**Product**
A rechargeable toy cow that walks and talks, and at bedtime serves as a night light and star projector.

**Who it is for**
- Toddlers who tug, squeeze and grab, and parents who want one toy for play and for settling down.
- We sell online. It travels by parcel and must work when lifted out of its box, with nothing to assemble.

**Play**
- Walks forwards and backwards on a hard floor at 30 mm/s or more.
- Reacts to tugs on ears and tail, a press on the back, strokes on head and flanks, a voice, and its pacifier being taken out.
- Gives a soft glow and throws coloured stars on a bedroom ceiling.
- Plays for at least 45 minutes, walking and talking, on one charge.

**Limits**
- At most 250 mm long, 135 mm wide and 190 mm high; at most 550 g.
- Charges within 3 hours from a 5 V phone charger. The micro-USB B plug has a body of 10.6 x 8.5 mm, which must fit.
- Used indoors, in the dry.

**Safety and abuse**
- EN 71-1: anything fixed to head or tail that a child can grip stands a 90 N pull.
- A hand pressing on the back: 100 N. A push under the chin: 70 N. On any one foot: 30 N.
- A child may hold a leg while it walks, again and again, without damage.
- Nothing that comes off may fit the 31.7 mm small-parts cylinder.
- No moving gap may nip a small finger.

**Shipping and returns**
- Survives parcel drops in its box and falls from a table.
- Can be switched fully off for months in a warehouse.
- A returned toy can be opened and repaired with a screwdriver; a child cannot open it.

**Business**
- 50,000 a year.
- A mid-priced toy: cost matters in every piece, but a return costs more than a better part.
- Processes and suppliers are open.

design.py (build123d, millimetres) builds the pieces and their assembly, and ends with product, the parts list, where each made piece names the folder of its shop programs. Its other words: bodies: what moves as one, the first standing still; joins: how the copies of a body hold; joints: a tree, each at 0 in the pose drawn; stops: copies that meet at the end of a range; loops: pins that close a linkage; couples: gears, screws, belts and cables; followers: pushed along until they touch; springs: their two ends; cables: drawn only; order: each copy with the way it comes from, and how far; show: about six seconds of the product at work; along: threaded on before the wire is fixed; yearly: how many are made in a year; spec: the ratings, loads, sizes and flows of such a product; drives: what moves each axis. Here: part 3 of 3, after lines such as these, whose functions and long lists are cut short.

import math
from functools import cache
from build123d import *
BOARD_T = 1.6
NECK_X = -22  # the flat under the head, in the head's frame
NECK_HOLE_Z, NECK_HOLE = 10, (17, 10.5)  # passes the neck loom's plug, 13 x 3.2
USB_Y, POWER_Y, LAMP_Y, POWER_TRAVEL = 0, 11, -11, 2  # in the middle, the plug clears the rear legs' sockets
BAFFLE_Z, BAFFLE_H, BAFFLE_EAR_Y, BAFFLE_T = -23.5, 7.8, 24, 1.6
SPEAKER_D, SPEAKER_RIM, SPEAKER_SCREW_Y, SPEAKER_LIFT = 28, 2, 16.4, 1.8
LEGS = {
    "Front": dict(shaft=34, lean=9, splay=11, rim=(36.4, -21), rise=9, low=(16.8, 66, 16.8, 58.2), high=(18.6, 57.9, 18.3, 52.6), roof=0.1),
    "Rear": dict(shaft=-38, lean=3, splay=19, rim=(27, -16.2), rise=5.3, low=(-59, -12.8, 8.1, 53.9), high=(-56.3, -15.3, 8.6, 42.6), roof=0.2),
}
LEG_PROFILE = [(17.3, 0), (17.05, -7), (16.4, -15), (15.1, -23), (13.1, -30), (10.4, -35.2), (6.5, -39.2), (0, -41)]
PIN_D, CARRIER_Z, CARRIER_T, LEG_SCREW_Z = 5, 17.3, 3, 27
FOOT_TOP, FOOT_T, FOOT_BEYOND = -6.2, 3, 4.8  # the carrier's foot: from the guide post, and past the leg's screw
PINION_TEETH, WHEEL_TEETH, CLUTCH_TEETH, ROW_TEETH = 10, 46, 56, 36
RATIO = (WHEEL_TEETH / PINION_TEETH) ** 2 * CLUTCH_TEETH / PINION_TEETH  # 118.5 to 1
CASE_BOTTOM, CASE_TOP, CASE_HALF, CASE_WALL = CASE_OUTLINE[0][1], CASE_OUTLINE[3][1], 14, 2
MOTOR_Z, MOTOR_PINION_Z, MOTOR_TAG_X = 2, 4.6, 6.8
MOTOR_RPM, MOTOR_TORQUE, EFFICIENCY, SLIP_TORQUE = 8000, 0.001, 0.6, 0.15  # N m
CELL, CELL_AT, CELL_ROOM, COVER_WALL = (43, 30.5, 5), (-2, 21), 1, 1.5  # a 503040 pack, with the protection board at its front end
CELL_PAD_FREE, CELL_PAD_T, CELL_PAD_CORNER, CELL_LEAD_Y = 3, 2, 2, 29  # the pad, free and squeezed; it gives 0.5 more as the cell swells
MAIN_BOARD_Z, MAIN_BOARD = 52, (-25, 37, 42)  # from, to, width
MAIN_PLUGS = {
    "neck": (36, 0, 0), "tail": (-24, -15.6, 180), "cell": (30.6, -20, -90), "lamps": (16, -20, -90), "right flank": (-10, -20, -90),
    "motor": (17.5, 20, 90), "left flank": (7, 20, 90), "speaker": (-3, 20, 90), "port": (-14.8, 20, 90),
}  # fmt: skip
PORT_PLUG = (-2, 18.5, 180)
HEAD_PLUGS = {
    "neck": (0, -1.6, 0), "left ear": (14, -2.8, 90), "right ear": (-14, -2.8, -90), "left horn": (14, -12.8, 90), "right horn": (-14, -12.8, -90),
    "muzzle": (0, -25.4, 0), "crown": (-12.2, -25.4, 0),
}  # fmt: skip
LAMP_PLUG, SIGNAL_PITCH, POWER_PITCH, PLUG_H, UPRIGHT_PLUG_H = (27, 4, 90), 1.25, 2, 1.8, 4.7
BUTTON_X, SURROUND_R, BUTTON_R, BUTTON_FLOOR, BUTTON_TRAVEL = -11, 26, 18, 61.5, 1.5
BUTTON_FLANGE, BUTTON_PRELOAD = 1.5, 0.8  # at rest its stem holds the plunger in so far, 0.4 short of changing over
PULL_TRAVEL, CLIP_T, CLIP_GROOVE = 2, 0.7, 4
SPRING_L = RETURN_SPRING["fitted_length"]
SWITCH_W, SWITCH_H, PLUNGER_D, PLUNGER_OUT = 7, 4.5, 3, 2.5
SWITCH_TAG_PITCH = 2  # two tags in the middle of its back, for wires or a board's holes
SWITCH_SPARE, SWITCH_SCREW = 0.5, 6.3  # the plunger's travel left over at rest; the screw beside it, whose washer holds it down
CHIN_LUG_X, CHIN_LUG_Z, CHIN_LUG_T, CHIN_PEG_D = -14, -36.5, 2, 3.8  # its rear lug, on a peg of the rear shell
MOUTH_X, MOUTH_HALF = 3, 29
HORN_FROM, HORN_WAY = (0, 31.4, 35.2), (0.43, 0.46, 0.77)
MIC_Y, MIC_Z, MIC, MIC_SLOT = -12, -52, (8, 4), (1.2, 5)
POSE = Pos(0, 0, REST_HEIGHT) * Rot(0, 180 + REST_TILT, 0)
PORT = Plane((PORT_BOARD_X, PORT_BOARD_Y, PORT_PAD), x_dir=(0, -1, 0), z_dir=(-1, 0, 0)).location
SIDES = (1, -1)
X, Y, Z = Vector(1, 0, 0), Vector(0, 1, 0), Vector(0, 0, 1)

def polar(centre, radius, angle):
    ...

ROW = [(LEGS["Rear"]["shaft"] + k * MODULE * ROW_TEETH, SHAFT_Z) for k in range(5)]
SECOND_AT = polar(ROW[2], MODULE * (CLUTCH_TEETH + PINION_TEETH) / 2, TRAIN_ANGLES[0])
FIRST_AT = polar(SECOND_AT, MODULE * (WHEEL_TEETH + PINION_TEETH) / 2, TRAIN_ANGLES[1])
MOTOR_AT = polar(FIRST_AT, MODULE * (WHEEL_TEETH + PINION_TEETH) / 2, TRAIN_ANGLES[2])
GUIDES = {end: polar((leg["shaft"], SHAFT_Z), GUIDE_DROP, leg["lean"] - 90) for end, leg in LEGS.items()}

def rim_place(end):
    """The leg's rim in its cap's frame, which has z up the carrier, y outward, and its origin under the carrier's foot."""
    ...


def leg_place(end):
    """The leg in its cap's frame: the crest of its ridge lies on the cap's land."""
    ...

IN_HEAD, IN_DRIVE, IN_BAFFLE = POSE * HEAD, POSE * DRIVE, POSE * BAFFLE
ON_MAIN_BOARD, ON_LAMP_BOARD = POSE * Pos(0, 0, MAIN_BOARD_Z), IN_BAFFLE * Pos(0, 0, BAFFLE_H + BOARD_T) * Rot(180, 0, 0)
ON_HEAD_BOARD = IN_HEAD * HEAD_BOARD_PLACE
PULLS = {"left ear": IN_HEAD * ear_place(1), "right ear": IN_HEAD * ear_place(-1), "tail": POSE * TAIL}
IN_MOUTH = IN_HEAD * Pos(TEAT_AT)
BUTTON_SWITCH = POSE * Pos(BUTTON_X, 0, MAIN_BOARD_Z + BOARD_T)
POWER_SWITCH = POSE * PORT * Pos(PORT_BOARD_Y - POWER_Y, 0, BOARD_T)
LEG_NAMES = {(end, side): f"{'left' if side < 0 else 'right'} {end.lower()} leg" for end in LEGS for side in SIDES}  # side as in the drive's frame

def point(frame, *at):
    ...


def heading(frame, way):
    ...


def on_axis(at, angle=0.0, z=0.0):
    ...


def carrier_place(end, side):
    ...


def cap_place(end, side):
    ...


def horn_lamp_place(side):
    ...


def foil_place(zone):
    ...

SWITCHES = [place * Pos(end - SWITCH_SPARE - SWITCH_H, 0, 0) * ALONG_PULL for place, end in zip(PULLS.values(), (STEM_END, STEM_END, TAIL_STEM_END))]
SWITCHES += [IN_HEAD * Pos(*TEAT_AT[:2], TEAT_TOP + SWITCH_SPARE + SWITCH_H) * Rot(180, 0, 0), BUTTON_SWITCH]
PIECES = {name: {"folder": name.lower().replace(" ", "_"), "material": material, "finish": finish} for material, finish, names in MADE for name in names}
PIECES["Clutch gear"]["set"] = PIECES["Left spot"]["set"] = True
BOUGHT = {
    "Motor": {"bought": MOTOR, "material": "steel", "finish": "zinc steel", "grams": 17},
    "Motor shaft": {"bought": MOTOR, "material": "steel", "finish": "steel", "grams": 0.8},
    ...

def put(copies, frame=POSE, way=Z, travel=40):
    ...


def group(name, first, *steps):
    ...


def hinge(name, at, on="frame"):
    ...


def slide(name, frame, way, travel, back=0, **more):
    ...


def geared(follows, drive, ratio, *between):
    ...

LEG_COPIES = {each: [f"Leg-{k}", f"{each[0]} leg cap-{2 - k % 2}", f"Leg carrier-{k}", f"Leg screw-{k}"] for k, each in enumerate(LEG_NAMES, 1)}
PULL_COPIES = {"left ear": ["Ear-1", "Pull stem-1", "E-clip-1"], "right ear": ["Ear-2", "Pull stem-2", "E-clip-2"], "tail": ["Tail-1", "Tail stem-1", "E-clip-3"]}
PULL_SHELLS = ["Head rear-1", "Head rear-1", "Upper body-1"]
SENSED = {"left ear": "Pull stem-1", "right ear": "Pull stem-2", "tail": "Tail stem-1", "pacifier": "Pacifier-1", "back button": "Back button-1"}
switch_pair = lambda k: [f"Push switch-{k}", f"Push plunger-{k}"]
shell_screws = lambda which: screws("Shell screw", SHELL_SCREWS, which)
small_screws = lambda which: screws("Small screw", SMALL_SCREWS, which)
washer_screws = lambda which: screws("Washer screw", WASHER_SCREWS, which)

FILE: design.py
DRIVE_UNIT = group(
    "drive unit",
    "Gearbox case-1",
    put([f"Axle-{k}" for k in range(1, 6)], IN_DRIVE),
    put("@motor", IN_DRIVE),
    put("@front shaft", IN_DRIVE),  # each with its timing hole on a setting pin, until the lid is on
    put("@rear shaft", IN_DRIVE),
    put(["Idler gear-1", "Idler gear-2"], IN_DRIVE),
    put("@clutch", IN_DRIVE),
    put("Reduction gear-2", IN_DRIVE),
    put("Reduction gear-1", IN_DRIVE),
    put("Gearbox lid-1", IN_DRIVE),
    put(shell_screws("case"), IN_DRIVE),
    *[put([f"{name}-{k}" for k in ks], IN_DRIVE, Z * side, 20) for name in ("Crank", "Leg carrier") for side, ks in ((1, (1, 3)), (-1, (2, 4)))],
    *[put((washer_screws("cranks") + washer_screws("guides"))[k::2], IN_DRIVE, Z * side, 20) for k, side in enumerate(SIDES)],
    put("@cell", IN_DRIVE),
    put("Cell cover-1", IN_DRIVE),
    put(small_screws("cover"), IN_DRIVE),
)
ORDER = [
    group("motor", ["Motor-1", "Motor shaft-1"], put("Motor pinion-1", IN_DRIVE)),
    group("clutch", "Clutch gear-1", *[put(f"Clutch {part}-1", IN_DRIVE) for part in ("wheel", "spring", "cap")]),
    *[group(f"{end.lower()} shaft", f"Output gear-{k}", put(f"Crank shaft-{k}", IN_DRIVE)) for k, end in enumerate(LEGS, 1)],  # pressed in to the anvil's stop
    group("cell", "Cell-1", put("Cell pad-1", IN_DRIVE, -Z)),
    DRIVE_UNIT,
    group("port board", "Port board-1", put("USB socket-1", way=-X), put(["Power switch-1", "Power knob-1"], way=-X)),  # its loom is plugged in before it goes into the pan
    group("main board", "Main board-1", put(switch_pair(5))),
    *[group(LEG_NAMES[each], copies[0], put(copies[1], cap_place(*each) * rim_place(each[0]))) for each, copies in LEG_COPIES.items()],
    group("muzzle", "Muzzle-1", put("Touch foil-4", foil_place("nose"), -Z, 10), put("Microphone-1", IN_HEAD), put(switch_pair(4), IN_HEAD), put(washer_screws("mouth switch"), IN_HEAD)),
    group(
        "face",
        "Head front-1",
        put("Eye patch-1", IN_HEAD, X),
        put(["Eye-1", "Eye-2"], IN_HEAD, X),
        put(washer_screws("eyes"), IN_HEAD, -X),
        put("Touch foil-3", foil_place("crown"), -Z),
        put("@muzzle", IN_HEAD, -Z),
        put(small_screws("muzzle"), IN_HEAD, -X),
    ),
    *[group(name, stem, put(soft, PULLS[name], X, 10), put(f"Return spring-{k}", PULLS[name], -X), put(clip, PULLS[name])) for k, (name, (soft, stem, clip)) in enumerate(list(PULL_COPIES.items())[:2], 1)],
    *[group(f"{name.lower()} horn", f"Horn core-{k}", put(f"{name} horn-1", horn_lamp_place(side), Z, 20), put(f"Horn lamp-{k}", horn_lamp_place(side), -Z, 20)) for k, name, side in ((1, "Left", 1), (2, "Right", -1))],
    group(
        "head",
        "Head rear-1",
        *[put(each, IN_HEAD, X) for each in ("Head board-1", small_screws("head board"), switch_pair(1), switch_pair(2), washer_screws("ear switches"), "@left ear", "@right ear", "@left horn", "@right horn", "@face")],
        put(shell_screws("head"), IN_HEAD, -X, 50),
    ),
    group("tail", "Tail stem-1", put("Tail-1", PULLS["tail"], X, 20)),
    group(
        "back",
        "Upper body-1",
        put("Right patch-1", way=-Y),
        put(["Left patch-1", "Left spot-1"], way=Y),  # the spot's pegs are then melted over from inside
        *[put(f"Touch foil-{k}", foil_place(side), -Z) for k, side in enumerate(SIDES, 1)],
        *[put(each) for each in ("Return spring-4", "Back button-1", "Button surround-1")],
        put(small_screws("surround"), way=-Z, travel=70),
        put("Return spring-3", way=-Z, travel=50),
        put("@tail", way=-X),
        put("E-clip-3", way=-Z, travel=50),
        put(switch_pair(3), way=-Z, travel=50),
        put(washer_screws("tail switch"), way=-Z, travel=50),
        put("@head", IN_HEAD, X),
        put(shell_screws("neck"), IN_HEAD, -X, 20),
    ),
    {"put": ["Belly pan-1"]},
    *[put(each) for each in ("@port board", "Baffle-1", small_screws("baffle"), "Lamp board-1", small_screws("lamp board"), "Speaker-1", washer_screws("speaker"), "@drive unit")],
    put(shell_screws("drive"), travel=60),
    *[step for each, copies in LEG_COPIES.items() for step in ({"put": [f"@{LEG_NAMES[each]}"], "path": [heading(cap_place(*each), -Z * FOOT_T), heading(IN_DRIVE, (0, -40, 5 * each[1]))]}, put(copies[3], cap_place(*each), Z, 70))],
    put("@main board"),
    put(small_screws("main board")),  # all looms are plugged in here, from the open sides, and the cell last
    put("@back", travel=80),
    put(shell_screws("body"), way=-Z),
    put("Pacifier-1", IN_HEAD, -Z),
]


def wires(d, colours, *stations):
    """Single cores, side by side. A station is a frame, a point in it, the way that they run there and, at terminals, the step from core to core."""
    path, row, middle = [], None, (len(colours) - 1) / 2
    for frame, at, way, *step in stations:
        way = Vector(heading(frame, Vector(way).normalized()))
        row = Vector(heading(frame, *step)) if step else (row - way * row.dot(way)).normalized() * (d + 0.1)
        path.append((Vector(point(frame, *at)), way, row))
    return [{"d": d, "finish": f"{colour} plastic", "through": [["frame", list(at + row * (k - middle)), list(way)] for at, way, row in path]} for k, colour in enumerate(colours)]


def plug(board_place, socket, leaving=1, pitch=SIGNAL_PITCH, aside=0.0):
    x, y, facing = socket
    return board_place, (*polar((x, y), aside * pitch, facing + 90), BOARD_T + PLUG_H), polar((0, 0), leaving, facing), polar((0, 0), pitch, facing + 90)


def down_the_flank(name, x, y, pitch=SIGNAL_PITCH):
    """From a socket on the main board's side, out and round to run downward."""
    return plug(ON_MAIN_BOARD, MAIN_PLUGS[name], pitch=pitch), (POSE, (x, y, MAIN_BOARD_Z - 5), -Z)


def head_plug(name, aside=0.0, leaving=1):
    """Out of an upright socket of the head board, so many pins beside its middle."""
    x, y, row = HEAD_PLUGS[name]
    return ON_HEAD_BOARD, (*polar((x, y), aside * SIGNAL_PITCH, row), BOARD_T + UPRIGHT_PLUG_H), Z * leaving, polar((0, 0), SIGNAL_PITCH, row)


def through_the_neck():
    """From the main board down the chest and up again, which lets the back be lifted off, and on to the head board."""
    stations = ((-29.5, 17, (-0.5, 0, -1)), (-36, 4, -Z), (-36, -16, -Z), (-32.5, -19.5, X), (-29, -16, Z), (-29, 0, Z), (NECK_X, NECK_HOLE_Z, X), (-7, NECK_HOLE_Z, X), (-1.5, 4, -Z))
    return plug(ON_MAIN_BOARD, MAIN_PLUGS["neck"]), *[(IN_HEAD, (x, 0, z), way) for x, z, way in stations], head_plug("neck", leaving=-1)


def slack(x, y0, y1, z):
    """A bight in a wire to the back, which hangs down at y0 and rises at y1."""
    return (POSE, (x, y0, 44), -Z), (POSE, (x, y0, z), -Z), (POSE, (x, (y0 + y1) / 2, z - abs(y1 - y0) / 2), Y * (y1 - y0)), (POSE, (x, y1, z), Z), (POSE, (x, y1, z + 10), Z)


def on_foil(zone, way):
    return foil_place(zone), (0, 0, -0.4), way


# Rails. USB: 5 V, 0.3 A from the micro-USB B socket into the charger U1 of the port board, and by the "port" loom to the cell.
# Cell: 3.7 V, 2 A at most, through its protection board and the "cell" lead to the main board's resettable fuse F1 and transistor Q5,
# and on to the bridge, amplifier and lamps. The slide switch works Q5 by the "port" loom, and so stops everything but the charger.
# Logic: 3.0 V, 0.15 A from the main board's regulator to the controller, the flash memory and the flanks' touch chips; the head board has a regulator of its own.
# Motor (0.45 A, 0.85 A as the clutch slips, 1.4 A stalled): bridge Q6 to Q9, "motor" cable. The controller reads the shunt R21 and backs off at 0.7 A;
# should it fail to, the 0.5 A resettable fuse F2 cuts a stalled motor off. It doesn't walk on its back or on the lead. The drive has no brake and no encoder.
# Speaker: amplifier U3, "speaker" cable. Projector: transistors Q1 to Q3, "lamps" cable.
# Head board, by the "neck" loom: horn lamps (Q4 of the main board), ears, pacifier, microphone stage, and the touch chips of crown and nose, each group on its own plug.
# Flanks: touch chips U5 and U6 of the main board, a wire each. Tail: "tail" cable. The back button's switch and the tilt switch stand on the main board.
POWER_WIRE, SIGNAL_WIRE = 1.0, 0.8  # 26 and 30 AWG
CELL_END = CELL_AT[0] + CELL[0] / 2

LOOMS = [  # all
    wires(POWER_WIRE, ("red", "black", "yellow"), *down_the_flank("cell", 30.6, -27, POWER_PITCH), (POSE, (30, -22, 38), (-0.1, 0.4, -1)), (IN_DRIVE, (CELL_END, CELL_LEAD_Y, CASE_HALF + CELL_PAD_T + 2.5), -X, Y * -1.3)),
    wires(SIGNAL_WIRE, ("red", "black", "yellow", "green", "white"), *down_the_flank("port", -14, 27), (POSE, (-13.9, 17.6, -3.5), -Z, Y * 0.9), plug(POSE * PORT, PORT_PLUG, -1)),
    wires(POWER_WIRE, ("orange", "brown"), *down_the_flank("motor", 18, 35, POWER_PITCH), (on_axis(MOTOR_AT), (0, 0, MOTOR_Z - 28), Z, X * -2 * MOTOR_TAG_X)),
    wires(SIGNAL_WIRE, ("yellow", "black"), *down_the_flank("speaker", -3, 28), (POSE, (-1, 21, -2), -Z), (IN_BAFFLE, (-5, 7.5, BAFFLE_H + SPEAKER_LIFT + 3.6), (0.55, -0.83, 0), (-1.7, -1.1, 0))),
    wires(SIGNAL_WIRE, ("white", "red", "green", "blue"), *down_the_flank("lamps", 16, -28), (POSE, (12, -26, 3), -Z), (POSE, (24, -15, -9.5), (1, 0.4, -0.3)), (POSE, (34.5, -11.5, -15), (1, 0, -0.5)), plug(ON_LAMP_BOARD, LAMP_PLUG, -1)),
    wires(SIGNAL_WIRE, ("white", "black"), plug(ON_MAIN_BOARD, MAIN_PLUGS["tail"]), (POSE, (-28.5, -20, 52), (0, -1, -1)), *slack(-24, -33, -26, 20), (POSE, (-28.2, -14, 42), Y), (POSE, (-28.2, 0, 36.2), -Z, Y * -SWITCH_TAG_PITCH), (SWITCHES[2], (0, 0, 0), Z, Y * -SWITCH_TAG_PITCH)),
    *[wires(SIGNAL_WIRE, ["blue"], plug(ON_MAIN_BOARD, MAIN_PLUGS[f"{name} flank"], aside=-0.5), *slack(x, side * 30, side * 38, 12), on_foil(side, Y * side + Z * 0.5)) for name, side, x in (("left", 1, 6), ("right", -1, -8))],
    wires(SIGNAL_WIRE, ("red", "purple", "white", "white", "black", "grey", "blue", "blue", "white"), *through_the_neck()),
    *[wires(SIGNAL_WIRE, ("red", "purple"), head_plug(f"{name} horn"), (IN_HEAD, (9, side * 13, -2), Z), (IN_HEAD, (7, side * 13, 22), (-0.1, side * 0.1, 1), X * -side * 1.2), (horn_lamp_place(side), (0, 0, -4), Z, X * -side * 2.5)) for name, side in (("left", 1), ("right", -1))],
    *[wires(SIGNAL_WIRE, ("white", "black"), head_plug(f"{name} ear"), (IN_HEAD, (1, side * 12, 4), Z), (SWITCHES[k], (0, 0, 0), Z, Y * SWITCH_TAG_PITCH)) for k, (name, side) in enumerate((("left", 1), ("right", -1)))],
    wires(SIGNAL_WIRE, ("white", "black"), head_plug("muzzle", 1.5), (IN_HEAD, (8, 4, -23), X), (IN_HEAD, (13, 8, -18), Z), (IN_HEAD, (6, 11.5, -17), (-1, 0, -1)), (SWITCHES[3], (0, 0, 0), Z, Y * -SWITCH_TAG_PITCH)),
    wires(SIGNAL_WIRE, ("grey", "black"), head_plug("muzzle", -0.5), (IN_HEAD, (10, -3, -26), X), (IN_HEAD, (15, -7, -31), -Z), (IN_HEAD, (MOUTH_X, MIC_Y, MIC_Z + MIC[1]), -Z, Y * 2)),
    wires(SIGNAL_WIRE, ["blue"], head_plug("muzzle", -2), (IN_HEAD, (12, -5, -19), (1, 0, 1)), (IN_HEAD, (21, -2, -20), (0.3, 0, -1)), on_foil("nose", Z)),
    wires(SIGNAL_WIRE, ["blue"], head_plug("crown", -0.5), (IN_HEAD, (14, -8, -8), Z), (IN_HEAD, (14, -2, 25), Z), on_foil("crown", Z)),
]
CRANK_SPEED = round(MOTOR_RPM / RATIO * 6)  # degrees a second
TOY_PULL = 90  # EN 71-1
LOADS = [  # the toy standard's pull on horns, ears and tail, a push under the chin, a hand on the button, and that hand's share on a foot
    *[{"on": f"{name} horn-1", "newtons": TOY_PULL, "way": heading(IN_HEAD, (HORN_WAY[0], side * HORN_WAY[1], HORN_WAY[2]))} for name, side in (("Left", 1), ("Right", -1))],
    *[{"on": copies[0], "newtons": TOY_PULL, "way": heading(PULLS[name], X)} for name, copies in PULL_COPIES.items()],
    {"on": "Muzzle-1", "newtons": 70, "way": heading(IN_HEAD, X), "at": point(IN_HEAD, CHIN_LUG_X, 0, -53)},
    {"on": "Back button-1", "newtons": 100, "way": heading(POSE, -Z)},
    *[{"on": copies[0], "newtons": 30, "way": heading(POSE, Z), "at": point(cap_place(*each) * leg_place(each[0]), 0, 0, LEG_PROFILE[-1][1])} for each, copies in LEG_COPIES.items()],
]

product = {
    "name": "Interactive walking cow with star projector",
    "yearly": 50000,
    "pieces": PIECES | BOUGHT,
    "bodies": {
        "frame": ["Belly pan-1"],
        "walk": ["Output gear-1", "Crank shaft-1", "Crank-1", "Crank-2", *washer_screws("cranks")[:2]],
        "rear shaft": ["Output gear-2", "Crank shaft-2", "Crank-3", "Crank-4", *washer_screws("cranks")[2:]],
        "front idler": ["Idler gear-1"],
        "rear idler": ["Idler gear-2"],
        "clutch": ["Clutch gear-1", "Clutch wheel-1", "Clutch spring-1", "Clutch cap-1"],
        "second gear": ["Reduction gear-2"],
        "first gear": ["Reduction gear-1"],
        "rotor": ["Motor shaft-1", "Motor pinion-1"],
        **{LEG_NAMES[each]: copies for each, copies in LEG_COPIES.items()},
        **PULL_COPIES,
        "back button": ["Back button-1"],
        "pacifier": ["Pacifier-1"],
        "power": ["Power knob-1"],
        **{f"{name} switch": [f"Push plunger-{k}"] for k, name in enumerate(SENSED, 1)},
    },
    "joins": [
        ["Motor pinion-1", "Motor shaft-1", "press"],
        ["Clutch gear-1", "Clutch cap-1", "stake"],
        *[[f"Crank-{k}", f"Crank shaft-{(k + 1) // 2}", "press"] for k in range(1, 5)],
        *[[f"Output gear-{k}", f"Crank shaft-{k}", "press"] for k in (1, 2)],
        *[[copies[0], copies[1], "weld"] for copies in LEG_COPIES.values()],  # ultrasonic
        *[[soft, stem, "overmould"] for soft, stem, _ in PULL_COPIES.values()],
        *[[patch, "Upper body-1", "glue"] for patch in ("Right patch-1", "Left patch-1")],
        ["Left spot-1", "Upper body-1", "stake"],
        ["Eye patch-1", "Head front-1", "glue"],
        ["Cell pad-1", "Cell-1", "glue"],
        *[[f"Touch foil-{k}", shell, "glue"] for k, shell in enumerate(("Upper body-1", "Upper body-1", "Head front-1", "Muzzle-1"), 1)],  # self-adhesive, like the pad
        ["Microphone-1", "Muzzle-1", "press"],
        *[[f"{name} horn-1", f"Horn core-{k}", "overmould"] for k, name in enumerate(("Left", "Right"), 1)],
        *[[f"Horn lamp-{k}", f"Horn core-{k}", "glue"] for k in (1, 2)],
        ["Push switch-5", "Main board-1", "solder"],
        ["USB socket-1", "Port board-1", "solder"],
        ["Power switch-1", "Port board-1", "solder"],
    ],
    "joints": [
        *[hinge(name, at) for name, at in zip(("rear shaft", "rear idler", "clutch", "front idler", "walk"), ROW)],
        hinge("second gear", SECOND_AT),
        hinge("first gear", FIRST_AT),
        hinge("rotor", MOTOR_AT),
        *[hinge(name, (0, 0), "walk" if end == "Front" else "rear shaft") | {"at": point(carrier_place(end, side), 0, 0, CARRIER_T / 2)} for (end, side), name in LEG_NAMES.items()],
        *[slide(name, place, X, PULL_TRAVEL) for name, place in PULLS.items()],
        slide("back button", POSE * Pos(BUTTON_X, 0, BUTTON_FLOOR), -Z, BUTTON_TRAVEL),
        slide("pacifier", IN_MOUTH, -Z, 20, comes_out=True, holds_by=["Pacifier-1", "Muzzle-1"]),
        slide("power", POWER_SWITCH * Pos(0, 1, 1.4), -X, POWER_TRAVEL, holds_by=["Power knob-1", "Power switch-1"]),
        *[slide(f"{name} switch", place, Z, PLUNGER_OUT - SWITCH_SPARE, -SWITCH_SPARE) for name, place in zip(SENSED, SWITCHES[:-1])],
        slide("back button switch", BUTTON_SWITCH, -Z, PLUNGER_OUT - BUTTON_PRELOAD, -BUTTON_PRELOAD),
    ],
    "stops": [
        *[{"joint": name, "at": at, "between": [copies[2], shell]} for (name, copies), shell in zip(PULL_COPIES.items(), PULL_SHELLS) for at in (0, PULL_TRAVEL)],
        {"joint": "back button", "at": 0, "between": ["Back button-1", "Button surround-1"]},
        {"joint": "back button", "at": BUTTON_TRAVEL, "between": ["Back button-1", "Upper body-1"]},
    ],
    "loops": [
        {"between": [name, "frame"], "type": "slot", "at": point(IN_DRIVE, *GUIDES[end], side * (CARRIER_Z + CARRIER_T / 2)), "axis": heading(POSE, Y), "along": heading(carrier_place(end, side), Y)}
        for (end, side), name in LEG_NAMES.items()
    ],
    "couples": [
        geared("front idler", "walk", -1, "Idler gear-1", "Output gear-1"),
        geared("clutch", "front idler", -1, "Clutch gear-1", "Idler gear-1"),
        geared("rear idler", "clutch", -1, "Idler gear-2", "Clutch gear-1"),
        geared("rear shaft", "rear idler", -1, "Output gear-2", "Idler gear-2"),
        geared("second gear", "clutch", -CLUTCH_TEETH / PINION_TEETH, "Reduction gear-2", "Clutch wheel-1"),
        geared("first gear", "second gear", -WHEEL_TEETH / PINION_TEETH, "Reduction gear-1", "Reduction gear-2"),
        geared("rotor", "first gear", -WHEEL_TEETH / PINION_TEETH, "Motor pinion-1", "Reduction gear-1"),
    ],
    "followers": [{"joint": f"{name} switch", "between": [f"Push plunger-{k}", copy], "toward": -1 if name == "back button" else 1} for k, (name, copy) in enumerate(SENSED.items(), 1)],
    "springs": [
        *[{"copy": f"Return spring-{k}", "from": [name, point(place, -SPRING_L, 0, 0)], "to": ["frame", point(place, 0, 0, 0)]} for k, (name, place) in enumerate(PULLS.items(), 1)],
        {"copy": "Return spring-4", "from": ["frame", point(POSE, BUTTON_X, 0, BUTTON_FLOOR)], "to": ["back button", point(POSE, BUTTON_X, 0, BUTTON_FLOOR + SPRING_L)]},
    ],
    # The clutch slips at the peak. The cranks' 68 rpm walk it at about 40 mm/s.
    "drives": [{"joint": "walk", "by": ["Motor-1", "Motor shaft-1"], "rated": round(MOTOR_TORQUE * RATIO * EFFICIENCY, 2), "peak": SLIP_TORQUE, "speed": CRANK_SPEED}],
    "cables": [core for loom in LOOMS for core in loom],
    "order": ORDER,
    "show": [
        {"move": {"power": POWER_TRAVEL, "back button": BUTTON_TRAVEL}, "seconds": 0.4},
        {"light": True, "move": {"back button": 0, "tail": PULL_TRAVEL}, "seconds": 0.4},
        {"move": {"tail": 0}, "seconds": 0.2},
        {"move": {"walk": 900}, "seconds": round(900 / CRANK_SPEED, 2), "steady": True},
        {"move": {"left ear": PULL_TRAVEL, "right ear": PULL_TRAVEL}, "seconds": 0.3},
        {"move": {"left ear": 0, "right ear": 0}, "seconds": 0.3},
        {"move": {"walk": 360}, "seconds": round(540 / CRANK_SPEED, 2), "steady": True},
        {"move": {"pacifier": 20}, "seconds": 0.5},
        {"move": {"pacifier": 0}, "seconds": 0.5},
    ],
    "spec": {"grams": 480, "volts": 3.7, "loads": LOADS},
}
